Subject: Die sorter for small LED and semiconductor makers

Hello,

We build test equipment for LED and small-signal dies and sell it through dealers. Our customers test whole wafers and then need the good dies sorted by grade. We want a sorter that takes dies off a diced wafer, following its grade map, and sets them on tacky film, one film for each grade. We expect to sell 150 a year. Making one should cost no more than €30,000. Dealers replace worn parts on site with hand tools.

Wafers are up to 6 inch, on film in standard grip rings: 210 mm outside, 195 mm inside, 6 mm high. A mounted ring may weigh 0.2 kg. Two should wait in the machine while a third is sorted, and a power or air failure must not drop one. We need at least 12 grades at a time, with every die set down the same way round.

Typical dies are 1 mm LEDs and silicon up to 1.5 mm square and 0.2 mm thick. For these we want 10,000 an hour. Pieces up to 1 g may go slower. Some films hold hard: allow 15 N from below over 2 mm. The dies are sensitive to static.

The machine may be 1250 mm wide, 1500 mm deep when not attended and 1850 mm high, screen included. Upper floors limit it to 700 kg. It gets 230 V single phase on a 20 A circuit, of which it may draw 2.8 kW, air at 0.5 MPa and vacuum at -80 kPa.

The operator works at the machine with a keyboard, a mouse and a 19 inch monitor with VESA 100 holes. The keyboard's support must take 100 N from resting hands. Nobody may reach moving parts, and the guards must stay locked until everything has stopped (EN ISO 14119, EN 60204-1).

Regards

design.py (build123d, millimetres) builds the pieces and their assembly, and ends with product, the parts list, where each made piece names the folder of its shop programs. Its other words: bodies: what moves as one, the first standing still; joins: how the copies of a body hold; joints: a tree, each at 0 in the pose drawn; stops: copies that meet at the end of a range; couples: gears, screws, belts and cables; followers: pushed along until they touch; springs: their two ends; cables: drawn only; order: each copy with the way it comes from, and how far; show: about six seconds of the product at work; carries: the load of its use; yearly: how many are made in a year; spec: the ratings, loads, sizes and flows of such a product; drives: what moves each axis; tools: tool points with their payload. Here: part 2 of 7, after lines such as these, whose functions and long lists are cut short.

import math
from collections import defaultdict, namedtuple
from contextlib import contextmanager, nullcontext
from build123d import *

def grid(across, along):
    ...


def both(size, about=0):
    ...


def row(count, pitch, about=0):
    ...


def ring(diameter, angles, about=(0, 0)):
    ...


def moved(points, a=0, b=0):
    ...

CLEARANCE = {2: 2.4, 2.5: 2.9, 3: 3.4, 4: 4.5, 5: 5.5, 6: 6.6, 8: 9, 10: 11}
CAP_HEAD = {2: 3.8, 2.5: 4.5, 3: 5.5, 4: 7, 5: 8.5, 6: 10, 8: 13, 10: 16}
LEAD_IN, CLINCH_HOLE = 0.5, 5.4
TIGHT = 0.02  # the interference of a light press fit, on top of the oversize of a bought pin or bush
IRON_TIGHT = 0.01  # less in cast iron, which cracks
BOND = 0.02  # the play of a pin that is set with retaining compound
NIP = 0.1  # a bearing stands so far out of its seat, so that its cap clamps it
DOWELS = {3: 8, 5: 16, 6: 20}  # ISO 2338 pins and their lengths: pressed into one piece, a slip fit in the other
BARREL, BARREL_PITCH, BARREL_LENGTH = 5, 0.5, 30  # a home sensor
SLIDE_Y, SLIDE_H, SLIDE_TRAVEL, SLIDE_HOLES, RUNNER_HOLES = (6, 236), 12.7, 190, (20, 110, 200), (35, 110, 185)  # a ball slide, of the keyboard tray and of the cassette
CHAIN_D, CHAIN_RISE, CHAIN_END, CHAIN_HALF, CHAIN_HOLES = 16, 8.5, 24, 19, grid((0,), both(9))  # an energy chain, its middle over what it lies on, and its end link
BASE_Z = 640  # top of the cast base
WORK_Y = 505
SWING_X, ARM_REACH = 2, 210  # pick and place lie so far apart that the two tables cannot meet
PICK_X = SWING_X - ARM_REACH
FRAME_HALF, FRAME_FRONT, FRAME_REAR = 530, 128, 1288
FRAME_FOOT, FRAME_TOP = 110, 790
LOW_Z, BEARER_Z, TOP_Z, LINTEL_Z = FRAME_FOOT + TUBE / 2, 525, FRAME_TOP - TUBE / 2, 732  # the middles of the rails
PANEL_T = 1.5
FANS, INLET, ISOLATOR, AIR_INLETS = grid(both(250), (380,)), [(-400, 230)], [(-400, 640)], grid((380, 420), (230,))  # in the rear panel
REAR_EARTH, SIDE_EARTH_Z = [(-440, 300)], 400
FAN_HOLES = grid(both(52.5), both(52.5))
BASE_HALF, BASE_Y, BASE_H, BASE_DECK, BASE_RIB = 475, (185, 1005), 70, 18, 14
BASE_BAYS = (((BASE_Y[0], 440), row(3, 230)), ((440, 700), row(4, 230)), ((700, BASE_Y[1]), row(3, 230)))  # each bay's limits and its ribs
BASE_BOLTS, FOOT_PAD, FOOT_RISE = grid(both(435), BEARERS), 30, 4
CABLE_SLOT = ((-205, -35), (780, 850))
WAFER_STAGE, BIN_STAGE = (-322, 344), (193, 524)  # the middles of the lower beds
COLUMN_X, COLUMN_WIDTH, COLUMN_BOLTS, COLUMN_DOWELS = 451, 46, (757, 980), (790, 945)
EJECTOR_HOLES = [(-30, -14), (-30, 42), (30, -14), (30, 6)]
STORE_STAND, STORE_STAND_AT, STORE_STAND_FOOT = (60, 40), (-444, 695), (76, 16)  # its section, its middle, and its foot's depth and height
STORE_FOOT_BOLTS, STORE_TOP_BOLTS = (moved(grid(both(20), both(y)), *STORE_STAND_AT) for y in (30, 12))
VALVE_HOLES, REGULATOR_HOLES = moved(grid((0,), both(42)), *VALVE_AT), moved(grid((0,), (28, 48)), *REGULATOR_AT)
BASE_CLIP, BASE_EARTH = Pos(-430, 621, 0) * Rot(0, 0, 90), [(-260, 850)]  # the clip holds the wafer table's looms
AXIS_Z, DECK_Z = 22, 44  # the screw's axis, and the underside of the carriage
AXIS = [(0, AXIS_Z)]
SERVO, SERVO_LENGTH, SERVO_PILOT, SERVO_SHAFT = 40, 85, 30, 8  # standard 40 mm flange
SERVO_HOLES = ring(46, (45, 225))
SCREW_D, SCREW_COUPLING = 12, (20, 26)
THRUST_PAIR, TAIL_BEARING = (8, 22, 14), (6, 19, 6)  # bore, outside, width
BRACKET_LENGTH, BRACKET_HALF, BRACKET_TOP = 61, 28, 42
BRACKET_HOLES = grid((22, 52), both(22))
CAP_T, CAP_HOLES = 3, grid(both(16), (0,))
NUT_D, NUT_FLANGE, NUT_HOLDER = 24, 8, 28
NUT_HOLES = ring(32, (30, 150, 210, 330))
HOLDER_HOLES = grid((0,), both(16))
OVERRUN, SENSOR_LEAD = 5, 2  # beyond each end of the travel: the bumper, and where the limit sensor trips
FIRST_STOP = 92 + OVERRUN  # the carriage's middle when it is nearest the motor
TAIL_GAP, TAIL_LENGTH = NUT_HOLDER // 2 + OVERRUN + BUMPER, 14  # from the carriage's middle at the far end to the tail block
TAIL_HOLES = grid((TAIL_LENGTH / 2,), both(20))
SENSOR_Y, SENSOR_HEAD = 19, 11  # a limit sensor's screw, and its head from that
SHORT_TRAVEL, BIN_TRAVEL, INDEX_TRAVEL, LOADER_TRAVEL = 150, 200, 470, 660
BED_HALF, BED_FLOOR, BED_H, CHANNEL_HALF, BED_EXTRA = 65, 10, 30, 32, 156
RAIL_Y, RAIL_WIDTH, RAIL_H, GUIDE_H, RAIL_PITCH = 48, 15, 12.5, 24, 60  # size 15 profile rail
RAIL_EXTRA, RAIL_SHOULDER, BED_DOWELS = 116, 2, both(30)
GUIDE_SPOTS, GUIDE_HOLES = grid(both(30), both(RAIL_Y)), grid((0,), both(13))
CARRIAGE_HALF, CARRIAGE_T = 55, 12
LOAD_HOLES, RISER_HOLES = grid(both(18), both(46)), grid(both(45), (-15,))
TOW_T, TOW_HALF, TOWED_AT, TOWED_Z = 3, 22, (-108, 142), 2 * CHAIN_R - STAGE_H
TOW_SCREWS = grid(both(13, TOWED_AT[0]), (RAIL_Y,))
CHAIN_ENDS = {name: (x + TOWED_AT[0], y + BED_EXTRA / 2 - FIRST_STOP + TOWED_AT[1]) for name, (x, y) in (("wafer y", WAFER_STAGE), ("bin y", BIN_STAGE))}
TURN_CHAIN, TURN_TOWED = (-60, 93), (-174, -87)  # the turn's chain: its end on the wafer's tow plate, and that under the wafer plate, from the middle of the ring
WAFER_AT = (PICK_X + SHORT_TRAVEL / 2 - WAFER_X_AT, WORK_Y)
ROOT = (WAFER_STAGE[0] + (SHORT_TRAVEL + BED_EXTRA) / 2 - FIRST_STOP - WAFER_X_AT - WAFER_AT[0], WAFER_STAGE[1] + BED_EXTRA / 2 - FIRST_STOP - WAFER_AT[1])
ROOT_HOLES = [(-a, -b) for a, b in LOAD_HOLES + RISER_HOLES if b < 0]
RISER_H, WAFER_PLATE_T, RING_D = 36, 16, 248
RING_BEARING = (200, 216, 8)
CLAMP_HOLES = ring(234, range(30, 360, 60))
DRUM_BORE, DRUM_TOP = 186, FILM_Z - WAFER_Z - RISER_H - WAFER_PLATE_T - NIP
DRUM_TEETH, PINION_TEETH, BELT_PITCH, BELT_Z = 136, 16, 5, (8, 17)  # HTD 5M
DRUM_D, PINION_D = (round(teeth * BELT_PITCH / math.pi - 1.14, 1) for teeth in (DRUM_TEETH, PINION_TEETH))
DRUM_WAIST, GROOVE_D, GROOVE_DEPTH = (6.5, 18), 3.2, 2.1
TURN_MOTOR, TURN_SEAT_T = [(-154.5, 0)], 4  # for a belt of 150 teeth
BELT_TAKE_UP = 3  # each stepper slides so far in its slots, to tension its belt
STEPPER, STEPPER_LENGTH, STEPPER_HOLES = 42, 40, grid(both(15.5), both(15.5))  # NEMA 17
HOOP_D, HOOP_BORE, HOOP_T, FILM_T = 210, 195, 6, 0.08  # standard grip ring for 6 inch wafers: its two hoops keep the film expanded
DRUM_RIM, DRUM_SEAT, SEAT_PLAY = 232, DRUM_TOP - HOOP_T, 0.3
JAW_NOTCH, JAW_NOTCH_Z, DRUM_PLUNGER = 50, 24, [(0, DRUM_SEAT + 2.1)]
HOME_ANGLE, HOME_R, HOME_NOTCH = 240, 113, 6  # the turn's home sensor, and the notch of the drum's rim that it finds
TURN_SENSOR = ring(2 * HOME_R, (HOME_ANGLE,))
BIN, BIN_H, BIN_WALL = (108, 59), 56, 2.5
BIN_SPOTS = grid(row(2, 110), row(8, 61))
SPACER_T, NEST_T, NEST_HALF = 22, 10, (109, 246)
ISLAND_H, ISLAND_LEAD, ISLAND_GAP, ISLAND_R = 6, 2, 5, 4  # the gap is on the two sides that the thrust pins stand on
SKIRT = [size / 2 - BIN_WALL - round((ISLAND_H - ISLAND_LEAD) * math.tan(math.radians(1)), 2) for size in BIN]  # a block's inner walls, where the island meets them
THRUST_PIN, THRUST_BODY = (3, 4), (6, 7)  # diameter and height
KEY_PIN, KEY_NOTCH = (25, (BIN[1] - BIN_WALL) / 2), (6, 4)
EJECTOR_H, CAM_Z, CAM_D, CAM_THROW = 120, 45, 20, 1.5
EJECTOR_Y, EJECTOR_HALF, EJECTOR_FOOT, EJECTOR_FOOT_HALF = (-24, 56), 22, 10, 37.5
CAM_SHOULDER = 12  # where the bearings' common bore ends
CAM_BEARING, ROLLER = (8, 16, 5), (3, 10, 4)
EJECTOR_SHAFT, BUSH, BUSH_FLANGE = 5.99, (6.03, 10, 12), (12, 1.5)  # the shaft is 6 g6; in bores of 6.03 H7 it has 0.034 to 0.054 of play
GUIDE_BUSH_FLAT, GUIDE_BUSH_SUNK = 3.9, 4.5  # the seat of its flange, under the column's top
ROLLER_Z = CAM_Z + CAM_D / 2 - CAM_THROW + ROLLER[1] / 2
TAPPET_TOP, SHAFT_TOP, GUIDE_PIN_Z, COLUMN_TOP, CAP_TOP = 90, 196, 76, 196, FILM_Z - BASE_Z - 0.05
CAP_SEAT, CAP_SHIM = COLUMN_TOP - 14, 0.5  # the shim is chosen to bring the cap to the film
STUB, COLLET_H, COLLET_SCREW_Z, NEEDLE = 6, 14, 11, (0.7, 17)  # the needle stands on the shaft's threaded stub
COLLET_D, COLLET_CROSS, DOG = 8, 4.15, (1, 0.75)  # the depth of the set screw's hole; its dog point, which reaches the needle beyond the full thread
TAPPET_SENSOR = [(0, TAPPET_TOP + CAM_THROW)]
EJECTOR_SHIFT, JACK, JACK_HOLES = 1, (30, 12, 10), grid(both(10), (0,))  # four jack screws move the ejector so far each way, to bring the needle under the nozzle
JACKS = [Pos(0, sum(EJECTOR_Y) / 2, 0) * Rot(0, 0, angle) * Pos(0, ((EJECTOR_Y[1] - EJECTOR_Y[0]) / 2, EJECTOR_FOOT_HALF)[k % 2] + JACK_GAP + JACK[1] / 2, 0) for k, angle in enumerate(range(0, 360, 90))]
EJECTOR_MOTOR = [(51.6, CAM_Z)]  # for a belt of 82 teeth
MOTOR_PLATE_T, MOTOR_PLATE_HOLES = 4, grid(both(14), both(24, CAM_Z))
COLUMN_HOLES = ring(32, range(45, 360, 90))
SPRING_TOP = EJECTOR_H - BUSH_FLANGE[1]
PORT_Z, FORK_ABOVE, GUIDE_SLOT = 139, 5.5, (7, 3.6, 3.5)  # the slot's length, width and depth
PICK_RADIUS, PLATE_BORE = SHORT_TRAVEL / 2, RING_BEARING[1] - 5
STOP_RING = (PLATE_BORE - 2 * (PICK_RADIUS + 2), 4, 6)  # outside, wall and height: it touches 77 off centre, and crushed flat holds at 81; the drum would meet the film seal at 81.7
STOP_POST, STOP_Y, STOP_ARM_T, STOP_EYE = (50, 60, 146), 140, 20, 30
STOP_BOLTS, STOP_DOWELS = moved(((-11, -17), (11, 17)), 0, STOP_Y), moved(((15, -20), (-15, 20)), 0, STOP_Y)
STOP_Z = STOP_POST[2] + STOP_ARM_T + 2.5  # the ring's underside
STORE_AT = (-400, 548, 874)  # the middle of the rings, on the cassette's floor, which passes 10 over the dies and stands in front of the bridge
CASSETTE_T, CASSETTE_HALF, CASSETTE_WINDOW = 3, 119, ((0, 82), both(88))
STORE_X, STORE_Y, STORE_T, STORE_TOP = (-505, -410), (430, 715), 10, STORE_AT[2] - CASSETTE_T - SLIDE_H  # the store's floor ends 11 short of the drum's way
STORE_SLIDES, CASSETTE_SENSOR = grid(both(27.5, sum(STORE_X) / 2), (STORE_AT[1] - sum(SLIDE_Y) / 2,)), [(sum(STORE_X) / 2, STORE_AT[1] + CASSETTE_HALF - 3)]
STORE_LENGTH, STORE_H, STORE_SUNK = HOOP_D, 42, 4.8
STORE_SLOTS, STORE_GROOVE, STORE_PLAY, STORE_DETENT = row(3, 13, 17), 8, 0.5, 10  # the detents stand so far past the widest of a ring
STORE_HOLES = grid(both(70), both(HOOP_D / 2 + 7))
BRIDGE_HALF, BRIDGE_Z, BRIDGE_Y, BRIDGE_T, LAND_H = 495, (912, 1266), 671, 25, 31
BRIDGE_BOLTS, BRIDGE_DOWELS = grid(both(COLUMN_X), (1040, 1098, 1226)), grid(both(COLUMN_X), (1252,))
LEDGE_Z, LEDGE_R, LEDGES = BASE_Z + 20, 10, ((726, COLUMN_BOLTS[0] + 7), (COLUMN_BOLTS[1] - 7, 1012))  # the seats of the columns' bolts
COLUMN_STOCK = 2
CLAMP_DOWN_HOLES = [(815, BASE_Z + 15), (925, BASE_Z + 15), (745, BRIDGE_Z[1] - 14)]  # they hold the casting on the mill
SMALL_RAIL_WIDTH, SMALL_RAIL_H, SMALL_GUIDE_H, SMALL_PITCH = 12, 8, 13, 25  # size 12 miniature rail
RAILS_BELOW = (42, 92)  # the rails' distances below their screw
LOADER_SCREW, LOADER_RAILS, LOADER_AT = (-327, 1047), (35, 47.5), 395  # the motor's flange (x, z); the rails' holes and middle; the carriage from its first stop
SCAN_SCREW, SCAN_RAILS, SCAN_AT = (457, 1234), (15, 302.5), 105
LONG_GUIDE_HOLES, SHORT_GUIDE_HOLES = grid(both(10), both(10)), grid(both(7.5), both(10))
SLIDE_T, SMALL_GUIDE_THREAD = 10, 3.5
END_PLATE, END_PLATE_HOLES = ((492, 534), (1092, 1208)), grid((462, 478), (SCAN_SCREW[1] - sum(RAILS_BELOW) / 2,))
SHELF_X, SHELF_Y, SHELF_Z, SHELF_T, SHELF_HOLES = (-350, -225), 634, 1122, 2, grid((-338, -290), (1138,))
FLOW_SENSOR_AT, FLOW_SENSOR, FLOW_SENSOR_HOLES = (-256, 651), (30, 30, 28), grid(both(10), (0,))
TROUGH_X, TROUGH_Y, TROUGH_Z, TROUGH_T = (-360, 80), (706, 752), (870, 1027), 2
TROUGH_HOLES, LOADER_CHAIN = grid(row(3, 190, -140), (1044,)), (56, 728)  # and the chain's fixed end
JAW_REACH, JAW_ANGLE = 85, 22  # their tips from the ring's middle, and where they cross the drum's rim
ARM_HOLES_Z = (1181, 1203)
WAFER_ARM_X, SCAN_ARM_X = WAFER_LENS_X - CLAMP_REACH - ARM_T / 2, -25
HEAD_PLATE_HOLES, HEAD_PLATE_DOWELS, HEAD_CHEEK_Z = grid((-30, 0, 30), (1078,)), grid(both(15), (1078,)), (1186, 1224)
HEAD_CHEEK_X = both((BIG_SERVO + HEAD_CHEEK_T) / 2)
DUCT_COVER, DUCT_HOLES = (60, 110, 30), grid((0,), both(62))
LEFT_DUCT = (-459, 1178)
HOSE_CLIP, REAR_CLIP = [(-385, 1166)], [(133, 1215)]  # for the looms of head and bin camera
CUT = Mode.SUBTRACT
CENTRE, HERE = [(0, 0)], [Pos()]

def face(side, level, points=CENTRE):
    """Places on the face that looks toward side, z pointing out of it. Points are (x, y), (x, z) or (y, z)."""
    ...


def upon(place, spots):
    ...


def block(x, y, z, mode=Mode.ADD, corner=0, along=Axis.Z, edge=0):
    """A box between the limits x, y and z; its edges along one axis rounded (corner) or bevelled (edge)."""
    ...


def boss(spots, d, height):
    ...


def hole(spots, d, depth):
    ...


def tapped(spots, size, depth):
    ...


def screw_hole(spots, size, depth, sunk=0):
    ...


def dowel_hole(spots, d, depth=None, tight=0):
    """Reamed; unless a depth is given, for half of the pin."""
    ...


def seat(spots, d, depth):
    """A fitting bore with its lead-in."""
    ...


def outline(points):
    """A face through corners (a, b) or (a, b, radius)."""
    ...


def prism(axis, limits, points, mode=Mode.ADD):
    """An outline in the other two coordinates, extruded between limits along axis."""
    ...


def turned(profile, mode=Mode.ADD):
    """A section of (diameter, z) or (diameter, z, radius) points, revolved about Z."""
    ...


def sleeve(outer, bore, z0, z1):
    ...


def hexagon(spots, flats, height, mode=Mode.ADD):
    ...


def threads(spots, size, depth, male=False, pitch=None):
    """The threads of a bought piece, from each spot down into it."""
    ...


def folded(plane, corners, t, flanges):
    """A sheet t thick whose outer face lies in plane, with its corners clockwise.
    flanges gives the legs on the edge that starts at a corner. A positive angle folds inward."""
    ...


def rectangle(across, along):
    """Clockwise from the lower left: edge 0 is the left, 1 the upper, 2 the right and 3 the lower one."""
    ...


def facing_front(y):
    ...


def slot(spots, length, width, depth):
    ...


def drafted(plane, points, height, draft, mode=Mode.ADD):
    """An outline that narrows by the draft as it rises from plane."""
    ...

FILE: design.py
def make_rear_panel():
    with BuildPart() as panel:
        block(both(FRAME_HALF), (0, PANEL_T), (FRAME_FOOT + 2, FRAME_TOP - 2), corner=3, along=Axis.Y)
        screw_hole(face("-y", 0, grid(row(2, 700) + [-100, 100], (LOW_Z, TOP_Z))), 5, PANEL_T)
        for x, z in FANS:
            for dz in row(11, 10):
                slot(face("-y", 0, [(x, z + dz)]), 2 * round(math.sqrt(56 ** 2 - dz ** 2)) - 4, 6, PANEL_T)
            screw_hole(face("-y", 0, moved(FAN_HOLES, x, z)), 4, PANEL_T)
        hole(face("-y", 0, INLET + ISOLATOR), 22.3, PANEL_T)
        hole(face("-y", 0, AIR_INLETS), 16.2, PANEL_T)
        hole(face("-y", 0, REAR_EARTH), 4, PANEL_T)
    return panel.part


# ---------------------------------------------------------------- the base
def base_blank(stock=0):
    """A deck on a rim and staggered ribs, with stock on its top and under its four feet."""
    corners = [(*p, 15) for p in rectangle(both(BASE_HALF), BASE_Y)]
    with BuildPart() as base:
        drafted(Plane((0, 0, 0), x_dir=(1, 0, 0), z_dir=(0, 0, -1)), [(x, -y, r) for x, y, r in corners], BASE_H - FOOT_RISE, 1)
        if stock:
            prism("z", (0, stock), corners)
        for (y0, y1), ribs in BASE_BAYS:
            y0, y1 = (y + way * (BASE_RIB if y in BASE_Y else BASE_RIB / 2) for y, way in ((y0, 1), (y1, -1)))
            for x0, x1 in zip((-BASE_HALF, *ribs), (*ribs, BASE_HALF)):
                x0, x1 = (x + way * (BASE_RIB if abs(x) == BASE_HALF else BASE_RIB / 2) for x, way in ((x0, 1), (x1, -1)))
                with BuildSketch(Plane.XY.offset(-BASE_H), mode=Mode.PRIVATE) as plan:
                    add(outline(rectangle((x0, x1), (y0, y1))))
                    for x, y in BASE_BOLTS:
                        add(outline(rectangle(both(FOOT_PAD, x), both(FOOT_PAD, y))), mode=CUT)
                    fillet(plan.vertices(), 14)
                with BuildPart(mode=Mode.PRIVATE) as pocket:
                    extrude(plan.sketch.face(), BASE_H - BASE_DECK, dir=(0, 0, 1), taper=2)
                    fillet(pocket.edges().group_by(Axis.Z)[-1], 6)
                add(pocket.part, mode=CUT)
        with BuildPart(mode=Mode.PRIVATE) as foot:
            turned([(0, -stock), (48, -stock), (48.3, FOOT_RISE, 3), (57, FOOT_RISE), (57, FOOT_RISE + 1), (0, FOOT_RISE + 1)])
        with Locations(*face("+z", -BASE_H, BASE_BOLTS)):
            add(foot.part)
        drafted(Plane((0, 0, -BASE_DECK - 1), x_dir=(1, 0, 0)), [(*p, 20) for p in rectangle(*CABLE_SLOT)], BASE_DECK + 1 + stock, 2, CUT)
    return base.part


def base_chain_ends():
    return [Pos(*at, 0) * Rot(0, 0, 90) for at in CHAIN_ENDS.values()]


def make_base():
    blank = base_blank()
    with BuildPart() as base:
        add(blank)
        screw_hole(face("+z", 0, BASE_BOLTS), 8, BASE_H, sunk=16)
        for (x, y), travel in ((WAFER_STAGE, SHORT_TRAVEL), (BIN_STAGE, INDEX_TRAVEL)):
            tapped(face("+z", 0, [(x + b, y + a) for a, b in bed_holes(travel)]), 5, 12)
            dowel_hole(face("+z", 0, moved(grid((0,), BED_DOWELS), x, y)), 5, tight=IRON_TIGHT)
        tapped(face("+z", 0, moved(EJECTOR_HOLES, PICK_X, WORK_Y) + STORE_FOOT_BOLTS + VALVE_HOLES + REGULATOR_HOLES), 5, 12)
        tapped(face("+z", 0, grid(both(COLUMN_X), COLUMN_BOLTS)), 8, BASE_DECK - 3.5)
        dowel_hole(face("+z", 0, grid(both(COLUMN_X), COLUMN_DOWELS)), 6, tight=IRON_TIGHT)
        tapped(face("+z", 0, BASE_EARTH) + [BASE_CLIP] + [spot for end in base_chain_ends() for spot in upon(end, face("+z", 0, CHAIN_HOLES))], 4, 12)
        tapped(face("+z", 0, moved(STOP_BOLTS, PICK_X, WORK_Y)), 10, BASE_DECK)
        dowel_hole(face("+z", 0, moved(STOP_DOWELS, PICK_X, WORK_Y)), 6, tight=IRON_TIGHT)
        for jack in JACKS:
            tapped(upon(Pos(PICK_X, WORK_Y, 0) * jack, face("+z", 0, JACK_HOLES)), 4, 12)
    return base.part


# ---------------------------------------------------------------- the screw drive
def servo_case(length):
    with BuildPart() as case:
        half = both(SERVO / 2)
        block(half, half, (-5, 0), corner=3)
        block(half, half, (-length, -5), edge=13)
        boss(HERE, SERVO_PILOT - 0.02, 2.5)
        for z in (-30, 14 - length):  # power and encoder sockets
            block((SERVO / 2, SERVO / 2 + 8), both(7), both(9, z))
        screw_hole(face("+z", 0, SERVO_HOLES), 4, 5)
        hole(face("+z", 2.5), SERVO_SHAFT + 0.1, 42.5)
    return case.part


def make_servo_motor():
    return servo_case(SERVO_LENGTH)


def make_servo_shaft():
    with BuildPart() as shaft:
        turned([(0, -39.9), (SERVO_SHAFT, -39.9), (SERVO_SHAFT, 24.5), (SERVO_SHAFT - 1, 25), (0, 25)])
    return shaft.part


def clamp_spots(outside, length):
    """The clamp screws of a coupling, one across the slit of each hub."""
    return face("+y", 0.11 * outside, grid((0.35 * outside,), (0.2 * length, 0.8 * length)))


def coupling(outside, length, bore_1, bore_2, size):
    hub, neck = 0.4 * length, 0.85 * outside
    with BuildPart() as piece:
        turned([(bore_1, 0), (outside, 0), (outside, hub), (neck, hub), (neck, length - hub), (outside, length - hub), (outside, length),
                (bore_2, length), (bore_2, length / 2), (bore_1, length / 2)])
        block((0, outside), both(0.4), (0, length), CUT)
        hole([spot * Pos(0, 0, outside) for spot in clamp_spots(outside, length)], CAP_HEAD[size] + 0.3, outside)
        screw_hole(clamp_spots(outside, length), size, 0.11 * outside)
        tapped(clamp_spots(outside, length), size, outside)
    return piece.part


def clamp_threads(outside, length, size):
    return threads([spot * Pos(0, 0, -0.11 * outside - 0.4) for spot in clamp_spots(outside, length)], size, 0.33 * outside)


def make_screw_coupling():
    return coupling(*SCREW_COUPLING, SERVO_SHAFT, 6, 2.5)


def make_drive_bracket():
    """Holds the motor on its pilot and the thrust bearings in line with it; the window reaches the coupling's clamp screws.
    The two seats are bored from opposite ends, within 0.03 of each other; the coupling takes 0.1."""
    end = BRACKET_LENGTH - NIP
    with BuildPart() as bracket:
        block((0, end), both(BRACKET_HALF), (0, BRACKET_TOP), edge=2)
        seat(face("-x", 0, AXIS), SERVO_PILOT, 42)
        hole(face("-x", 0, AXIS), 18, end)
        seat(face("+x", end, AXIS), THRUST_PAIR[1], THRUST_PAIR[2] - NIP)
        block((12, 41), both(10.5), (AXIS_Z + 8, BRACKET_TOP), CUT, corner=3.5)
        tapped(face("-x", 0, moved(SERVO_HOLES, 0, AXIS_Z)), 4, 11)
        tapped(face("+x", end, [(0, AXIS_Z + v) for v, _ in CAP_HOLES]), 3, 9)
        screw_hole(face("+z", BRACKET_TOP, BRACKET_HOLES), 4, BRACKET_TOP, sunk=9)
    return bracket.part


def make_bearing_cap():
    with BuildPart() as cap:
        block(both(20), both(14), (0, CAP_T), corner=6)
        hole(face("+z", CAP_T), 15, CAP_T)
        screw_hole(face("+z", CAP_T, CAP_HOLES), 3, CAP_T)
    return cap.part


def make_tail_block():
    with BuildPart() as tail:
        prism("x", (0, TAIL_LENGTH), [(-27, 0), (27, 0), (27, 35), (25, 37), (-25, 37), (-27, 35)])
        seat(face("-x", 0, AXIS), TAIL_BEARING[1], 9.3)
        hole(face("-x", 0, AXIS), 15, TAIL_LENGTH)
        screw_hole(face("+z", 37, TAIL_HOLES), 4, 37, sunk=9)
    return tail.part


def make_nut_holder():
    """Its underside is the flag of the limit sensors, which trip just outside the travel."""
    with BuildPart() as holder:
        block(both(NUT_HOLDER / 2), both(23), (8, DECK_Z), edge=1.5, along=Axis.X)
        seat(face("-x", -NUT_HOLDER / 2, AXIS), NUT_D, NUT_HOLDER)
        tapped(face("-x", -NUT_HOLDER / 2, moved(NUT_HOLES, 0, AXIS_Z)), 4, 11)
        tapped(face("+z", DECK_Z, HOLDER_HOLES), 5, 10.5)
    return holder.part


def ball_screw(travel):
    """Along z from the motor's flange, with the usual machined ends."""
    shoulder, tail = BRACKET_LENGTH, FIRST_STOP + travel + TAIL_GAP + 3
    with BuildPart() as screw:
        turned([(0, 27), (5, 27), (6, 27.5), (6, 40), (8, 40), (8, shoulder), (SCREW_D, shoulder), (SCREW_D, tail - 1), (8, tail - 1), (8, tail),
                (6, tail), (6, tail + 7.5), (5, tail + 8), (0, tail + 8)])
    return screw.part


def make_ball_nut():
    with BuildPart() as nut:
        turned([(SCREW_D + 0.1, -NUT_FLANGE), (40, -NUT_FLANGE), (40, 0), (NUT_D - 0.02, 0), (NUT_D - 0.02, NUT_HOLDER), (SCREW_D + 0.1, NUT_HOLDER)])
        block(both(21), both(14), (-NUT_FLANGE, NUT_HOLDER), Mode.INTERSECT)
        screw_hole(face("+z", 0, NUT_HOLES), 4, NUT_FLANGE)
    return nut.part


LOCK_THREAD = threads(face("+z", 47), 8, 7, male=True, pitch=1)


def make_limit_sensor():
    with BuildPart() as sensor:
        block((-8, SENSOR_HEAD + 4), both(4), (0, 7.4), edge=1)
        hole(face("+z", 7.4), CLEARANCE[3], 7.4)
        hole(face("+z", 7.4), 6, 3.4)
    return sensor.part


def sensor_spots(travel):
    """The screws of the two limit sensors, whose heads point away from each other."""
    return grid(both(travel / 2 + NUT_HOLDER / 2 + SENSOR_LEAD - SENSOR_HEAD, FIRST_STOP + travel / 2), (SENSOR_Y,))


def drive_holes(travel):
    """Where the drive bracket and the tail block are screwed down."""
    return BRACKET_HOLES + moved(TAIL_HOLES, FIRST_STOP + travel + TAIL_GAP)


# ---------------------------------------------------------------- the table stages
def rail_holes(travel):
    return row(int((travel + RAIL_EXTRA - 20) // RAIL_PITCH) + 1, RAIL_PITCH)


def bed_holes(travel):
    """About the bed's middle; the inner four fit a carriage that runs across it."""
    return [(b, a) for a, b in LOAD_HOLES] + (grid(both(195), both(18)) if travel == INDEX_TRAVEL else [])


def bed(travel, tow_screws=()):
    """The master rail is pushed against its shoulder; the second rail and the screw's supports are tightened as the carriage is run along it."""
    length, top = travel + BED_EXTRA, BED_H - BED_FLOOR
    with BuildPart() as piece:
        block((0, length), both(BED_HALF), (-BED_FLOOR, top))
        block((0, length), both(CHANNEL_HALF), (0, top), CUT)
        block((0, length), (RAIL_Y + RAIL_WIDTH / 2, BED_HALF), (top, top + RAIL_SHOULDER))
        dowel_hole(face("+z", 0, moved(grid(BED_DOWELS, (0,)), length / 2)), 5, BED_FLOOR)
        tapped(face("+z", top, moved(grid(rail_holes(travel), both(RAIL_Y)), FIRST_STOP + travel / 2)), 4, 13)
        tapped(face("+z", 0, drive_holes(travel)), 4, BED_FLOOR)
        tapped(face("+z", 0, sensor_spots(travel)), 3, BED_FLOOR)
        screw_hole(face("+z", 0, moved(bed_holes(travel), length / 2)), 5, BED_FLOOR, sunk=5.5)
        if tow_screws:
            tapped(face("-z", -BED_FLOOR, moved(tow_screws, length / 2)), 4, 11)
    return piece.part


def make_stage_bed():
    return bed(SHORT_TRAVEL, [(-x, -y) for x, y in TOW_SCREWS])  # its motor looks to the right


def make_bin_bed():
    return bed(BIN_TRAVEL, TOW_SCREWS)


def make_index_bed():
    return bed(INDEX_TRAVEL)


def towed_end():
    return Pos(*TOWED_AT, TOWED_Z) * Rot(0, 0, 90)


def tow_plate(shelf=()):
    """Screwed under an X bed, it rises behind that to the moving end of the energy chain."""
    (left, right), front, riser = both(TOW_HALF, TOWED_AT[0]), RAIL_Y - 25, TOWED_AT[1] - 21
    with BuildPart() as plate:
        folded(Plane.XY, [(left, front, 4), (left, riser), (right, riser), *shelf, (right, front, 4)], TOW_T, {1: [(-90, TOWED_Z), (90, 36)]})
        screw_hole(face("+z", 0, TOW_SCREWS), 4, TOW_T)
        tapped(upon(towed_end(), face("+z", 0, CHAIN_HOLES)) + (face("+z", 0, moved(CHAIN_HOLES, *TURN_CHAIN)) if shelf else []), 4, TOW_T)
    return plate.part


def make_bin_tow():
    return tow_plate()


def make_wafer_tow():
    """With a shelf that the turn's chain lies on."""
    left, right, (front, rear) = TOWED_AT[0] + TOW_HALF, TURN_CHAIN[0] + 100, both(CHAIN_HALF + 1, TURN_CHAIN[1])
    return tow_plate([(left, rear), (right, rear, 4), (right, front, 4), (left, front)])


def make_carriage():
    with BuildPart() as carriage:
        block(both(CARRIAGE_HALF), both(BED_HALF + 3), (0, CARRIAGE_T), edge=4)
        screw_hole(face("+z", CARRIAGE_T, [p for spot in GUIDE_SPOTS for p in moved(GUIDE_HOLES, *spot)]), 4, CARRIAGE_T, sunk=5)
        screw_hole(face("+z", CARRIAGE_T, HOLDER_HOLES), 5, CARRIAGE_T, sunk=6)
        tapped(face("+z", CARRIAGE_T, LOAD_HOLES + RISER_HOLES), 5, CARRIAGE_T)
        dowel_hole(face("+z", CARRIAGE_T, grid((0,), BED_DOWELS)), 5, CARRIAGE_T, tight=TIGHT)
    return carriage.part


def profile_rail(length, width, height, holes, size, sunk):
    half, waist = width / 2, width / 2 - 0.1 * width
    side = [(half, 0), (half, 0.45 * height), (waist, 0.6 * height), (half, 0.75 * height), (half, height)]
    with BuildPart() as rail:
        prism("x", both(length / 2), side + [(-y, z) for y, z in reversed(side)])
        screw_hole(face("+z", height, grid(holes, (0,))), size, height, sunk)
    return rail.part


def guide_block(length, width, top, rail_width, rail_height, holes, size, depth):
    half, waist = rail_width / 2 + 0.03, 0.4 * rail_width + 0.03
    side = [(half, 0), (half, 0.45 * rail_height), (waist, 0.6 * rail_height), (half, 0.75 * rail_height), (half, rail_height + 0.03)]
    with BuildPart() as guide:
        block(both(0.32 * length), both(width / 2), (0.3 * rail_height, top))
        block(both(length / 2), both(width / 2 - 0.4), (0.3 * rail_height, top - 0.5))  # end caps and wipers
        prism("x", both(length / 2), side + [(-y, z) for y, z in reversed(side)], CUT)
        tapped(face("+z", top, holes), size, depth)
    return guide.part


def table_rail(travel):
    return profile_rail(travel + RAIL_EXTRA, RAIL_WIDTH, RAIL_H, rail_holes(travel), 4, 5.5)


# ---------------------------------------------------------------- steppers, pulleys and belts
def make_stepper_motor():
    with BuildPart() as motor:
        block(both(STEPPER / 2), both(STEPPER / 2), (-STEPPER_LENGTH, 0), edge=4)
        boss(HERE, 21.98, 2)
        block((STEPPER / 2, STEPPER / 2 + 6), both(8), (2 - STEPPER_LENGTH, 11 - STEPPER_LENGTH))
        tapped(face("+z", 0, STEPPER_HOLES), 3, 5)
        hole(face("+z", 2), 5.1, 32)
    return motor.part


def make_stepper_shaft():
    with BuildPart() as shaft:
        turned([(0, -29.9), (5, -29.9), (5, 23.6), (4.2, 24), (0, 24)])
    return shaft.part


def stepper_slots(side, level, at, t, widths=(22.2, CLEARANCE[3])):
    """For the pilot and the four screws of a NEMA 17 motor, along x."""
    for points, width in zip(([at], moved(STEPPER_HOLES, *at)), widths):
        slot(face(side, level, points), width + BELT_TAKE_UP, width, t)


def pulley(outside, bore, hub, width, teeth):
    """A stock pulley with two flanges; the hub, 6 long, takes an M3 set screw."""
    with BuildPart() as wheel:
        turned([(bore, 0), (hub, 0), (hub, 6), (outside + 4, 6), (outside + 4, 7), (outside, 7), (outside, 8 + width), (outside + 4, 8 + width), (outside + 4, 9 + width), (bore, 9 + width)])
        hole(face("+z", 8 + width, ring(outside - 0.3, [360 * k / teeth for k in range(teeth)])), 1.8 * outside / teeth, width + 1)
        tapped(hub_screw(hub), 3, hub / 2)
    return wheel.part


def hub_screw(hub):
    return face("+x", hub / 2, [(0, 3)])


def belt(d_1, d_2, distance, width, t):
    """Round two pulleys, the first at the origin and the second along x."""
    with BuildPart() as band:
        for grown, mode in ((t, Mode.ADD), (0.02, CUT)):
            r_1, r_2 = d_1 / 2 + grown, d_2 / 2 + grown
            lean = math.degrees(math.acos((r_1 - r_2) / distance))
            a, d = ring(2 * r_1, (lean, -lean))
            b, c = ring(2 * r_2, (lean, -lean), (distance, 0))
            with BuildSketch():
                with BuildLine():
                    Line(a, b)
                    ThreePointArc(b, (distance + r_2, 0), c)
                    Line(c, d)
                    ThreePointArc(d, (-r_1, 0), a)
                make_face()
            extrude(amount=width, mode=mode)
    return band.part


# ---------------------------------------------------------------- the wafer table
def make_wafer_riser():
    with BuildPart() as riser:
        block(both(CARRIAGE_HALF), (6, 56), (0, RISER_H))
        screw_hole(face("+z", RISER_H, ROOT_HOLES), 5, RISER_H)
    return riser.part


def wafer_plate_blank():
    x, y = ROOT
    with BuildPart() as plate:
        prism("z", (-WAFER_PLATE_T, 0), [(x - CARRIAGE_HALF, y + 6, 6), (x - CARRIAGE_HALF, 28, 8), (-100, 60), (50, -100), (x + CARRIAGE_HALF + 10, y + 6, 20)])
        boss([Pos(0, 0, -WAFER_PLATE_T)], RING_D, WAFER_PLATE_T)
        fillet([e for e in plate.edges().filter_by(Axis.Z) if abs(math.hypot(e.center().X, e.center().Y) - RING_D / 2) < 0.01 and abs(e.center().Y) > 1], 20)
        seat(HERE, RING_BEARING[1] + 0.02, RING_BEARING[2] - NIP)  # H7
        hole(HERE, PLATE_BORE, WAFER_PLATE_T)
        tapped(face("+z", 0, CLAMP_HOLES), 3, 9)
        tapped(face("+z", 0, TURN_SENSOR), BARREL, WAFER_PLATE_T)
        tapped(face("-z", -WAFER_PLATE_T, moved(CHAIN_HOLES, *TURN_TOWED)), 4, 11)
        screw_hole(face("+z", 0, moved(ROOT_HOLES, *ROOT)), 5, WAFER_PLATE_T, sunk=7)
        block(both(22.5 + BELT_TAKE_UP / 2, TURN_MOTOR[0][0]), both(22.5), (-WAFER_PLATE_T, -TURN_SEAT_T), CUT, corner=5.5)
        stepper_slots("+z", 0, TURN_MOTOR[0], TURN_SEAT_T, (22.2,))
    return plate.part


def make_wafer_plate():
    """Reaches from the X carriage over the ejector. Its top is at z = 0."""
    blank = wafer_plate_blank()
    with BuildPart() as plate:
        add(blank)
        stepper_slots("+z", 0, TURN_MOTOR[0], TURN_SEAT_T)
    return plate.part


def make_clamp_ring():
    with BuildPart() as clamp:
        turned([(211, 0), (246, 0), (246, 2), (211, 2)])
        screw_hole(face("+z", 2, CLAMP_HOLES), 3, 2)
        screw_hole(face("+z", 2, TURN_SENSOR), BARREL, 2)
    return clamp.part


def make_wafer_drum():
    """A grip ring drops into the seat of its rim, where a ball plunger takes up the play; the loader's jaw goes into the wide notch.
    Its waist is the driven pulley."""
    (low, top), rim, seat_d = DRUM_WAIST, DRUM_TOP - 0.5, HOOP_D + SEAT_PLAY
    with BuildPart() as drum:
        turned([(DRUM_BORE, -8), (199, -8), (RING_BEARING[0] - 0.1, -7.5), (RING_BEARING[0] - 0.1, 0), (205, 0), (205, low), (DRUM_D, low), (DRUM_D, top), (DRUM_RIM, top), (DRUM_RIM, rim),
                (seat_d + 2.6, rim), (seat_d, rim - 1.3), (seat_d, DRUM_SEAT), (DRUM_BORE + 1, DRUM_SEAT), (DRUM_BORE, DRUM_SEAT - 0.5)])
        with BuildSketch(Plane.XY.offset(low)):
            with PolarLocations(DRUM_D / 2 - GROOVE_DEPTH + 5, DRUM_TEETH):
                SlotOverall(10, GROOVE_D)
        extrude(amount=top - low, mode=CUT)
        with Locations(Rot(0, 0, JAW_ANGLE)):
            block((DRUM_BORE / 2 - 10, DRUM_RIM / 2), both(JAW_NOTCH / 2), (JAW_NOTCH_Z, rim), CUT)
        slot([Rot(0, 0, HOME_ANGLE) * Pos(HOME_R + HOME_NOTCH / 2, 0, rim)], 2 * HOME_NOTCH, HOME_NOTCH, rim - top)
        tapped(face("+y", DRUM_RIM / 2, DRUM_PLUNGER), 4, (DRUM_RIM - HOOP_D) / 2)
    return drum.part


def make_grip_ring():
    with BuildPart() as hoop:
        turned([(HOOP_BORE, 0), (HOOP_D, 0, 0.8), (HOOP_D, HOOP_T), (HOOP_BORE, HOOP_T)])
    return hoop.part


def make_wafer_film():
    with BuildPart() as film:
        boss(HERE, (HOOP_D + HOOP_BORE) / 2, FILM_T)
    return film.part


def make_wafer():
    """Without the die that lies over the needle, which lifts it out."""
    with BuildPart() as wafer:
        boss(HERE, 150, 0.3)
        block(both(75), (-75, -69), (0, 0.3), CUT)
        block(both(0.75, PICK_X - WAFER_AT[0]), both(0.75), (0, 0.3), CUT)
    return wafer.part


# ---------------------------------------------------------------- the bin table
def make_table_spacer():
    with BuildPart() as spacer:
        block(both(30), both(64), (0, SPACER_T))
        screw_hole(face("+z", SPACER_T, LOAD_HOLES), 5, SPACER_T)
    return spacer.part

def island(x, y):
    """The limits of the island under the block at x, y. Its datum faces look to the table's side and to the front."""
    side = math.copysign(1, x)
    return sorted((x + side * SKIRT[0], x - side * (SKIRT[0] - ISLAND_GAP))), (y - SKIRT[1], y + SKIRT[1] - ISLAND_GAP)


def thrust_pins():
    """Two in each nest, inside the block's skirt, with z up and x the way they push."""
    reach = [half - THRUST_PIN[0] / 2 for half in SKIRT]
    return [Pos(x, y, NEST_T) * Rot(0, 0, angle) * Pos(r, 0, 0) for x, y in BIN_SPOTS for angle, r in zip((180 * (x > 0), 90), reach)]


def make_nest_plate():
    """Each block is pressed by hand over an island. Two sprung pins of 10 N draw it against the island's datum faces and hold it there
    against the 0.7 N of a stop at 10 m/s2; a key pin lets it on one way round only."""
    top = NEST_T + ISLAND_H
    with BuildPart() as plate:
        block(both(NEST_HALF[0]), both(NEST_HALF[1]), (0, NEST_T), corner=3)
        for x, y in BIN_SPOTS:
            with BuildPart(mode=Mode.PRIVATE) as one:
                block(*island(x, y), (NEST_T, top), corner=ISLAND_R)
                chamfer(one.edges().group_by(Axis.Z)[-1], ISLAND_LEAD)
            add(one.part)
        with BuildSketch():
            with Locations(*[(x + math.copysign(10, x), y - ISLAND_GAP / 2) for x, y in BIN_SPOTS]):
                RectangleRounded(66, 36, 9)
        extrude(amount=top, mode=CUT)
        screw_hole(face("+z", top, LOAD_HOLES), 5, top, sunk=8)
        hole(thrust_pins(), THRUST_BODY[0] + BOND, NEST_T)
        dowel_hole(face("+z", NEST_T, moved(BIN_SPOTS, *KEY_PIN)), 3, NEST_T, tight=TIGHT)
    return plate.part


def make_thrust_pin():
    (d, height), (body, length) = THRUST_PIN, THRUST_BODY
    with BuildPart() as pin:
        turned([(0, -length), (body - 1, -length), (body, 0.5 - length), (body, 0), (d - 1, 0), (d - 1, height - 2.5), (d, height - 2), (d, height - 1.2), (0.6, height), (0, height)])
    return pin.part


def bin_blank(wall=0):
    """The block's outside or, with its wall, the room in it."""
    with BuildPart() as body:
        drafted(Plane.XY, [(*p, 5 - wall) for p in rectangle(both(BIN[0] / 2 - wall), both(BIN[1] / 2 - wall))], BIN_H - 0.1 - wall, 1)
        fillet(body.edges().group_by(Axis.Z)[-1], 3 - wall)
    return body.part


def key_notch():
    """For the nest's key pin, in the rear of the skirt"""
    (x, y), (width, height) = KEY_PIN, KEY_NOTCH
    with BuildPart() as notch:
        prism("y", both(BIN_WALL, y), [(x - width / 2, 0), (x + width / 2, 0), (x + width / 2 - 0.5, height), (x - width / 2 + 0.5, height)])
    return notch.part


def make_bin_block():
    outside, room, notch = bin_blank(), bin_blank(BIN_WALL), key_notch()
    with BuildPart() as piece:
        add(outside)
        add([room, notch], mode=CUT)
    return piece.part


def make_bin_film():
    """Dies keep 5 mm from its edge; the table brings all within that under the nozzle."""
    with BuildPart() as film:
        block(both(BIN[0] / 2 - 4), both(BIN[1] / 2 - 4), (0, 0.1), corner=1)
    return film.part


# ---------------------------------------------------------------- the ejector
def make_ejector_body():
    front, rear, h, toe = *EJECTOR_Y, EJECTOR_HALF, EJECTOR_FOOT_HALF
    with BuildPart() as body:
        prism("y", EJECTOR_Y, [(-toe, 0), (toe, 0), (toe, EJECTOR_FOOT), (h, EJECTOR_FOOT), (h, EJECTOR_H), (-h, EJECTOR_H), (-h, EJECTOR_FOOT), (-toe, EJECTOR_FOOT)])
        hole(face("-y", front, [(0, CAM_Z)]), 28, 10 - front)
        seat(face("+y", rear, [(0, CAM_Z)]), CAM_BEARING[1], rear - CAM_SHOULDER)
        hole(face("-y", 10, [(0, CAM_Z)]), 14, CAM_SHOULDER - 10)
        hole(face("+z", EJECTOR_H), 12.5, EJECTOR_H - CAM_Z)  # the tappet hangs free in it
        tapped(face("-x", -h, TAPPET_SENSOR), BARREL, h)
        hole(face("-y", front, [(0, GUIDE_PIN_Z)]), 3.5 - TIGHT, -front)
        tapped(face("+z", EJECTOR_H, COLUMN_HOLES), 4, 12)
        tapped(face("+y", rear, MOTOR_PLATE_HOLES), 4, 12)
        hole(face("+z", EJECTOR_FOOT, EJECTOR_HOLES), 5 + 2 * EJECTOR_SHIFT, EJECTOR_FOOT)
    return body.part


def jack_screw(y):
    return face("+y", y, [(0, JACK[2] / 2)])


def make_jack_block():
    """Its set screw pushes on the ejector's foot."""
    length, width, height = JACK
    with BuildPart() as jack:
        block(both(length / 2), both(width / 2), (0, height))
        screw_hole(face("+z", height, JACK_HOLES), 4, height, sunk=4.5)
        tapped(jack_screw(width / 2), 4, width)
    return jack.part


def make_bearing_spacer():
    """The motor plate clamps both outer rings through it."""
    return sleeve(CAM_BEARING[1] - 0.1, 14, 0, EJECTOR_Y[1] - CAM_SHOULDER - 2 * CAM_BEARING[2])


def make_ejector_motor_plate():
    with BuildPart() as plate:
        block((-EJECTOR_HALF, EJECTOR_MOTOR[0][0] + 24), (0, MOTOR_PLATE_T), both(32, CAM_Z), corner=4, along=Axis.Y)
        hole(face("-y", 0, [(0, CAM_Z)]), 13, MOTOR_PLATE_T)
        screw_hole(face("-y", 0, MOTOR_PLATE_HOLES), 4, MOTOR_PLATE_T)
        stepper_slots("-y", 0, EJECTOR_MOTOR[0], MOTOR_PLATE_T)
    return plate.part


def make_camshaft():
    """Along z, from the middle of the eccentric."""
    with BuildPart() as shaft:
        turned([(0, 5), (10.5, 5), (10.5, CAM_SHOULDER), (8, CAM_SHOULDER), (8, 76.5), (7, 77), (0, 77)])
        boss([Pos(0, -CAM_THROW, -5)], CAM_D, 10)
    return shaft.part


def make_tappet():
    """Its forked foot carries the roller; the guide pin runs in its slot."""
    with BuildPart() as tappet:
        turned([(0, ROLLER_Z - 3.5), (11, ROLLER_Z - 3.5), (11.95, ROLLER_Z - 3), (11.95, TAPPET_TOP - 0.5), (11, TAPPET_TOP), (0, TAPPET_TOP)])
        tapped(face("+z", TAPPET_TOP), 4, 8)
        block(both(7), both(ROLLER[2] / 2 + 0.1), (ROLLER_Z - 4, ROLLER_Z + FORK_ABOVE), CUT)
        hole(face("-y", -6, [(0, ROLLER_Z)]), ROLLER[0], 12)
        slot([face("-y", -6, [(0, GUIDE_PIN_Z - CAM_THROW)])[0] * Rot(0, 0, 90)], *GUIDE_SLOT)
    return tappet.part


def make_ejector_shaft():
    low, top = TAPPET_TOP, SHAFT_TOP
    with BuildPart() as shaft:
        turned([(0, low - STUB), (3, low - STUB), (4, low - STUB + 0.5), (4, low), (EJECTOR_SHAFT, low), (EJECTOR_SHAFT, top), (4, top), (4, top + STUB - 0.5), (3, top + STUB), (0, top + STUB)])
    return shaft.part


def make_ejector_spring():
    """Returns the needle with 15 to 19.5 N."""
    return sleeve(10, 8, 0, SPRING_TOP - TAPPET_TOP)


def make_ejector_column():
    """Carries the vacuum from its side port up into the cap. Both bushes of the shaft lie in one bore, which is reamed right through."""
    z, top, bore, recess = EJECTOR_H, COLUMN_TOP, BUSH[1], BUSH_FLANGE[0] + 0.4
    with BuildPart() as column:
        turned([(bore + 1, z), (42, z), (42, z + 6), (20, z + 6), (20, CAP_SEAT), (15.9, CAP_SEAT), (15.9, top - 12.5), (13.8, top - 12.5), (13.8, top - 10.5), (16, top - 10.5), (16, top - 0.7), (14.6, top),
                (recess, top), (recess, top - GUIDE_BUSH_SUNK), (bore + 0.6, top - GUIDE_BUSH_SUNK), (bore, top - GUIDE_BUSH_SUNK - 0.3), (bore, z + 0.5)])
        screw_hole(face("+z", z + 6, COLUMN_HOLES), 4, 6)
        tapped(face("+y", 10, [(0, PORT_Z)]), 5, 10)
    return column.part


def make_tappet_bush():
    """z is 0 at the seat of its flange. Both bushes are set with retaining compound while a mandrel holds them in line, so that their bores keep their size."""
    (bore, outside, length), (flange, t) = BUSH, BUSH_FLANGE
    with BuildPart() as bush:
        turned([(bore + 0.6, -t), (flange, -t), (flange, 0), (outside - BOND, 0), (outside - BOND, length - 0.4), (outside - 0.8, length), (bore + 0.6, length), (bore, length - 0.3), (bore, 0.3 - t)])
    return bush.part


def make_guide_bush():
    """As the tappet's, with a flat that the vacuum passes."""
    blank = make_tappet_bush()
    with BuildPart() as bush:
        add(blank)
        block(both(BUSH[1]), (GUIDE_BUSH_FLAT, BUSH[1]), both(BUSH[2]), CUT)
    return bush.part


def make_cap_seal():
    with BuildPart() as seal:
        Torus(7.5, 0.75)
    return seal.part


def collet_screw(x):
    return face("+x", x, [(0, COLLET_SCREW_Z)])


def make_needle_collet():
    """A needle is pushed down to the shaft's end and held by the set screw, so that a new one stands as high as the old."""
    with BuildPart() as collet:
        turned([(4, 0), (COLLET_D, 0), (COLLET_D, COLLET_H - 1), (6, COLLET_H), (NEEDLE[0], COLLET_H), (NEEDLE[0], 8.5), (4, 8.5)])
        tapped(collet_screw(COLLET_D / 2), 2, COLLET_CROSS)
    return collet.part


def make_needle():
    """At rest 1 under the film, at most 2 above it."""
    with BuildPart() as needle:
        d, length = NEEDLE[0] - 0.02, NEEDLE[1]
        turned([(0, 0), (d, 0), (d, length - 2), (0.08, length), (0, length)])
    return needle.part


def make_ejector_cap():
    z = CAP_SEAT + CAP_SHIM
    with BuildPart() as cap:
        turned([(17, z), (20, z), (20, CAP_TOP, 1.5), (0, CAP_TOP), (0, CAP_TOP - 1.5), (14, CAP_TOP - 1.5), (14, COLUMN_TOP + 4), (16, COLUMN_TOP + 4), (16, z + 0.5)])
        hole(face("+z", CAP_TOP, CENTRE + ring(5, range(0, 360, 60))), 1, 1.5)
    return cap.part


def make_film_seal():
    with BuildPart() as seal:
        turned([(19.4, -9), (22, -9), (23, -5), (28, 0), (26.6, 0), (21.6, -5), (19.4, -7)])
    return seal.part


def make_air_fitting():
    with BuildPart() as fitting:
        turned([(2.5, -4), (5, -4), (5, 0), (8, 0), (8, 13), (7, 14), (4.1, 14), (4.1, 3), (2.5, 3)])
        hexagon([Pos(0, 0, 1)], 2.5, 3, CUT)
    return fitting.part


def make_stop_post():
    """Stands behind the ejector and touches nothing of it."""
    width, depth, height = STOP_POST
    with BuildPart() as post:
        block(both(width / 2), both(depth / 2, STOP_Y), (0, height))
        hole(face("+z", height, STOP_BOLTS), 17, height)
        dowel_hole(face("+z", height, STOP_DOWELS), 6, tight=TIGHT)
        dowel_hole(face("-z", 0, STOP_DOWELS), 6)
    return post.part


def make_stop_arm():
    """Its eye stands free round the ejector's column and carries the urethane ring. A crash of 2400 N, from full speed at peak torque, moves the eye by 0.3."""
    (width, depth, low), (outside, wall, height) = STOP_POST, STOP_RING
    top, spigot = low + STOP_ARM_T, outside - 2 * wall - 2 * BOND
    with BuildPart() as arm:
        block(both(width / 2 + 2), (0, STOP_Y + depth / 2), (low, top))
        boss([Pos(0, 0, low)], width + 4, STOP_ARM_T)
        boss([Pos(0, 0, top)], spigot + wall, STOP_Z - top)
        boss([Pos(0, 0, STOP_Z)], spigot, height)
        hole(face("+z", STOP_Z + height), STOP_EYE, STOP_Z + height - low)
        screw_hole(face("+z", top, STOP_BOLTS), 10, STOP_ARM_T, sunk=10.5)
        dowel_hole(face("-z", low, STOP_DOWELS), 6)
    return arm.part


# ---------------------------------------------------------------- the wafer store
def make_store_stand():
    """Milled from the solid, both its ends in one set-up."""
    (width, depth), (x, y), (foot, foot_h), top = STORE_STAND, STORE_STAND_AT, STORE_STAND_FOOT, STORE_TOP - STORE_T
    with BuildPart() as stand:
        block(both(width / 2, x), both(foot / 2, y), (BASE_Z, BASE_Z + foot_h))
        block(both(width / 2, x), both(depth / 2, y), (BASE_Z, top))
        screw_hole(face("+z", BASE_Z + foot_h, STORE_FOOT_BOLTS), 5, foot_h)
        tapped(face("+z", top, STORE_TOP_BOLTS), 5, 15)
    return stand.part


def store_slide_holes(holes):
    return [(x, y + along) for x, y in STORE_SLIDES for along in holes]


def make_store_floor():
    """Carries the cassette's two ball slides, beside the wafer's way."""
    with BuildPart() as floor:
        block(STORE_X, STORE_Y, (STORE_TOP - STORE_T, STORE_TOP), corner=4)
        screw_hole(face("+z", STORE_TOP, STORE_TOP_BOLTS), 5, STORE_T, sunk=5.5)
        tapped(face("+z", STORE_TOP, store_slide_holes(SLIDE_HOLES)), 4, STORE_T)
        screw_hole(face("+z", STORE_TOP, CASSETTE_SENSOR), BARREL, STORE_T)
    return floor.part


def make_cassette_floor():
    """Its left flange stops the rings, its front one is the handle. Its top is at z = 0."""
    half, stop, side = CASSETTE_HALF, -HOOP_D / 2, -HOOP_D / 2 - CASSETTE_T
    plan = [(side, -half, 10), (side, -50), (stop, -50), (stop, 50), (side, 50), (side, half, 10), (HOOP_D / 2, half, 10), (HOOP_D / 2, -half, 10), (45, -half), (45, -half - 32), (-45, -half - 32), (-45, -half)]
    with BuildPart() as floor:
        folded(Plane.XY, plan, CASSETTE_T, {2: [(-90, STORE_H)], 9: [(-90, 30)]})
        block(*CASSETTE_WINDOW, (-CASSETTE_T, 0), CUT, corner=15)
        tapped(face("+z", 0, STORE_HOLES + moved(store_slide_holes(RUNNER_HOLES), -STORE_AT[0], -STORE_AT[1])), 4, CASSETTE_T)
    return floor.part


def store_side_blank():
    half, outer = STORE_LENGTH / 2, 13
    with BuildPart() as side:
        prism("z", (0, STORE_H), [(-half, outer), (half, outer), (half, 3.5), (half - 20, -8), (20 - half, -8), (-half, 3.5)])
        screw_hole(face("+z", STORE_H, moved(STORE_HOLES[1::2], 0, -HOOP_D / 2)), 4, STORE_H, sunk=STORE_SUNK)
        tapped(face("+y", outer, grid(both(STORE_DETENT), [z + HOOP_T / 2 for z in STORE_SLOTS])), 4, outer + 8)
    return side.part


def make_store_side():
    """A side of the cassette. The rings slide in its grooves, whose mouths widen by 3; y is 0 at their edge."""
    blank = store_side_blank()
    with BuildPart() as side:
        add(blank)
        for z in STORE_SLOTS:
            block(both(STORE_LENGTH / 2), (-8, STORE_PLAY), (z, z + STORE_GROOVE), CUT)
    return side.part


# ---------------------------------------------------------------- columns and bridge
def column_blank(stock=0):
    """An I section, parted in its middle plane, with stock under its foot and on its front."""
    front, top, foot = BRIDGE_Y + BRIDGE_T, BRIDGE_Z[1], LEDGE_Z + COLUMN_STOCK
    side = [(738, BASE_Z - stock), (738, foot, 4), (775, foot, 6), (775, 850, 30), (front - stock, BRIDGE_Z[0] + 8), (front - stock, top), (790, top, 10), (958, foot, 6), (1000, foot, 4), (1000, BASE_Z - stock)]
    pocket = [(797, foot + 8, 12), (797, 862, 30), (front + 24, 932, 15), (front + 24, top - 28, 12), (776, top - 28, 12), (934, foot + 8, 12)]
    with BuildPart() as column:
        drafted(Plane.YZ, side, COLUMN_WIDTH / 2, 1)
        with BuildPart(mode=Mode.PRIVATE) as hollow:
            drafted(Plane((COLUMN_WIDTH / 2, 0, 0), x_dir=(0, 1, 0), z_dir=(-1, 0, 0)), [(y, -z, r) for y, z, r in pocket], COLUMN_WIDTH / 2 - 8, 2)
            fillet(hollow.edges().group_by(Axis.X)[0], 6)
        add(hollow.part, mode=CUT)
        mirror(about=Plane.YZ)
    return column.part


def make_column():
    blank = column_blank(COLUMN_STOCK)
    with BuildPart() as column:
        add(blank)
        block(both(COLUMN_WIDTH), (BRIDGE_Y + BRIDGE_T, 1100), (BASE_Z, 1300), Mode.INTERSECT)
        for ends in LEDGES:
            slot(face("+x", COLUMN_WIDTH / 2, [(sum(ends) / 2, LEDGE_Z + LEDGE_R)]), ends[1] - ends[0] + 2 * LEDGE_R, 2 * LEDGE_R, COLUMN_WIDTH)
        screw_hole(face("+z", LEDGE_Z, grid((0,), COLUMN_BOLTS)), 8, LEDGE_Z - BASE_Z)
        screw_hole(face("+x", COLUMN_WIDTH / 2, CLAMP_DOWN_HOLES), 8, COLUMN_WIDTH)
        tapped(face("-y", BRIDGE_Y + BRIDGE_T, grid((0,), [z for x, z in BRIDGE_BOLTS if x > 0])), 8, 18)
        dowel_hole(face("-y", BRIDGE_Y + BRIDGE_T, moved(BRIDGE_DOWELS[1:], -COLUMN_X)), 6, tight=IRON_TIGHT)
        dowel_hole(face("-z", BASE_Z, grid((0,), COLUMN_DOWELS)), 6)
    return column.part


def small_rail_holes(rails):
    """Every hole of a rail, and those that take a screw."""
    holes = row(rails[0], SMALL_PITCH, rails[1])
    return holes, holes[::2]


def rail_pins(z, rails):
    """The lower rail of a pair rests on three pins; the upper one is tightened as the carriage is run along."""
    holes = small_rail_holes(rails)[0]
    return grid((holes[1], holes[len(holes) // 2], holes[-2]), (z - RAILS_BELOW[1] - (SMALL_RAIL_WIDTH + 3) / 2,))


def bridge_blank(stock=0):
    """With stock on the front of the plate, on the lands and on the back."""
    with BuildPart() as bridge:
        drafted(Plane((0, BRIDGE_Y + BRIDGE_T + stock, 0), x_dir=(1, 0, 0), z_dir=(0, -1, 0)), [(*p, 6) for p in rectangle(both(BRIDGE_HALF), BRIDGE_Z)], BRIDGE_T + 2 * stock, 1)
        for (_, z), (count, middle) in ((LOADER_SCREW, LOADER_RAILS), (SCAN_SCREW, SCAN_RAILS)):
            land = rectangle(both(count * SMALL_PITCH / 2 + 1 + stock, middle), (z - RAILS_BELOW[1] - 20 - stock, z - RAILS_BELOW[0] + 11 + stock))
            drafted(facing_front(BRIDGE_Y), [(*p, 6) for p in land], LAND_H + stock, 1 if stock else 0)
        if stock:
            fillet([e for wire in bridge.faces().filter_by(Plane.XZ).sort_by(Axis.Y)[2].inner_wires() for e in wire.edges()], 4)
    return bridge.part


def make_bridge():
    blank, rear = bridge_blank(), BRIDGE_Y + BRIDGE_T
    with BuildPart() as bridge:
        add(blank)
        screw_hole(face("-y", BRIDGE_Y, BRIDGE_BOLTS), 8, BRIDGE_T, sunk=9)
        for (x, z), way, travel, rails in ((LOADER_SCREW, 1, LOADER_TRAVEL, LOADER_RAILS), (SCAN_SCREW, -1, SHORT_TRAVEL, SCAN_RAILS)):
            tapped(face("-y", BRIDGE_Y - LAND_H, grid(small_rail_holes(rails)[1], [z - below for below in RAILS_BELOW])), 3, 9)
            tapped(face("-y", BRIDGE_Y, [(x + way * a, z + way * b) for a, b in drive_holes(travel)]), 4, 11)
            tapped(face("-y", BRIDGE_Y, [(x + way * a, z + way * b) for a, b in sensor_spots(travel)]), 3, 9)
            dowel_hole(face("-y", BRIDGE_Y - LAND_H, rail_pins(z, rails)), 3 + BOND, DOWELS[3])
        dowel_hole(face("-y", BRIDGE_Y, BRIDGE_DOWELS), 6, BRIDGE_T)
        dowel_hole(face("-y", BRIDGE_Y, moved(grid(HEAD_CHEEK_X, (sum(HEAD_CHEEK_Z) / 2,)), SWING_X)), 5)
        screw_hole(face("+y", rear, moved(grid(HEAD_CHEEK_X, HEAD_CHEEK_Z), SWING_X)), 6, BRIDGE_T)
        screw_hole(face("+y", rear, grid((WAFER_ARM_X,), ARM_HOLES_Z)), 5, BRIDGE_T)
        tapped(face("-y", BRIDGE_Y, moved(DUCT_HOLES, *LEFT_DUCT) + HOSE_CLIP + SHELF_HOLES) + face("-y", BRIDGE_Y - LAND_H, END_PLATE_HOLES) + face("+y", rear, REAR_CLIP + TROUGH_HOLES), 4, 11)
    return bridge.part


def make_end_plate():
    """Keeps the looms at the bridge's end off the camera's rails."""
    ((left, right), (low, top)), (x, z) = END_PLATE, END_PLATE_HOLES[0]
    with BuildPart() as plate:
        prism("y", (-1.5, 0), [(left, low, 3), (left, z - 12), (x - 8, z - 12, 3), (x - 8, z + 12, 3), (left, z + 12), (left, top, 3), (right, top, 3), (right, low, 3)])
        screw_hole(face("-y", -1.5, END_PLATE_HOLES), 4, 1.5)
    return plate.part


def make_sensor_shelf():
    with BuildPart() as shelf:
        folded(Plane.XY.offset(SHELF_Z), rectangle(SHELF_X, (SHELF_Y, BRIDGE_Y - SHELF_T)), SHELF_T, {1: [(-90, 24)]})
        screw_hole(face("+y", BRIDGE_Y, SHELF_HOLES), 4, SHELF_T)
        screw_hole(face("+z", SHELF_Z, moved(FLOW_SENSOR_HOLES, *FLOW_SENSOR_AT)), 3, SHELF_T)
    return shelf.part


def make_flow_sensor():
    """Tells from the nozzle's flow whether it holds a die."""
    width, depth, height = FLOW_SENSOR
    with BuildPart() as sensor:
        block(both(width / 2), both(depth / 2), (0, height), corner=2, along=Axis.Y)
        block(both(11), (-depth / 2, 0.5 - depth / 2), (11, height - 4), CUT)  # the display
        boss(face("+z", height, grid(both(7), (0,))), 9, 5)
        tapped(face("-z", 0, FLOW_SENSOR_HOLES), 3, 7)
    return sensor.part


def make_chain_trough():
    """Hangs behind the bridge, open to the front, where the tow arm comes in."""
    (front, rear), wall = TROUGH_Y, BRIDGE_Y + BRIDGE_T
    with BuildPart() as trough:
        folded(facing_front(rear), rectangle(TROUGH_X, TROUGH_Z), TROUGH_T, {1: [(-90, rear - wall), (90, 28)], 3: [(-90, rear - front)]})
        screw_hole(face("-y", wall, TROUGH_HOLES), 4, TROUGH_T)
        hole(face("+z", TROUGH_Z[0], moved(CHAIN_HOLES, *LOADER_CHAIN)), CLINCH_HOLE, TROUGH_T)
        hole(face("+z", TROUGH_Z[1] + TROUGH_T, moved(CHAIN_HOLES, *LOADER_CHAIN)), 6, 2 * TROUGH_T)  # for the driver
    return trough.part


def small_rail(count):
    return profile_rail(count * SMALL_PITCH - 6, SMALL_RAIL_WIDTH, SMALL_RAIL_H, row(count, SMALL_PITCH), 3, 4.5)


def bridge_guide_holes(z):
    return [p for below in RAILS_BELOW for p in moved(LONG_GUIDE_HOLES, 0, z - below)]


def bridge_carriage_holes(z):
    screw_hole(face("-y", 0, bridge_guide_holes(z)), 3, SLIDE_T, sunk=3)
    screw_hole(face("-y", 0, moved(HOLDER_HOLES, 0, z)), 5, SLIDE_T, sunk=5.5)
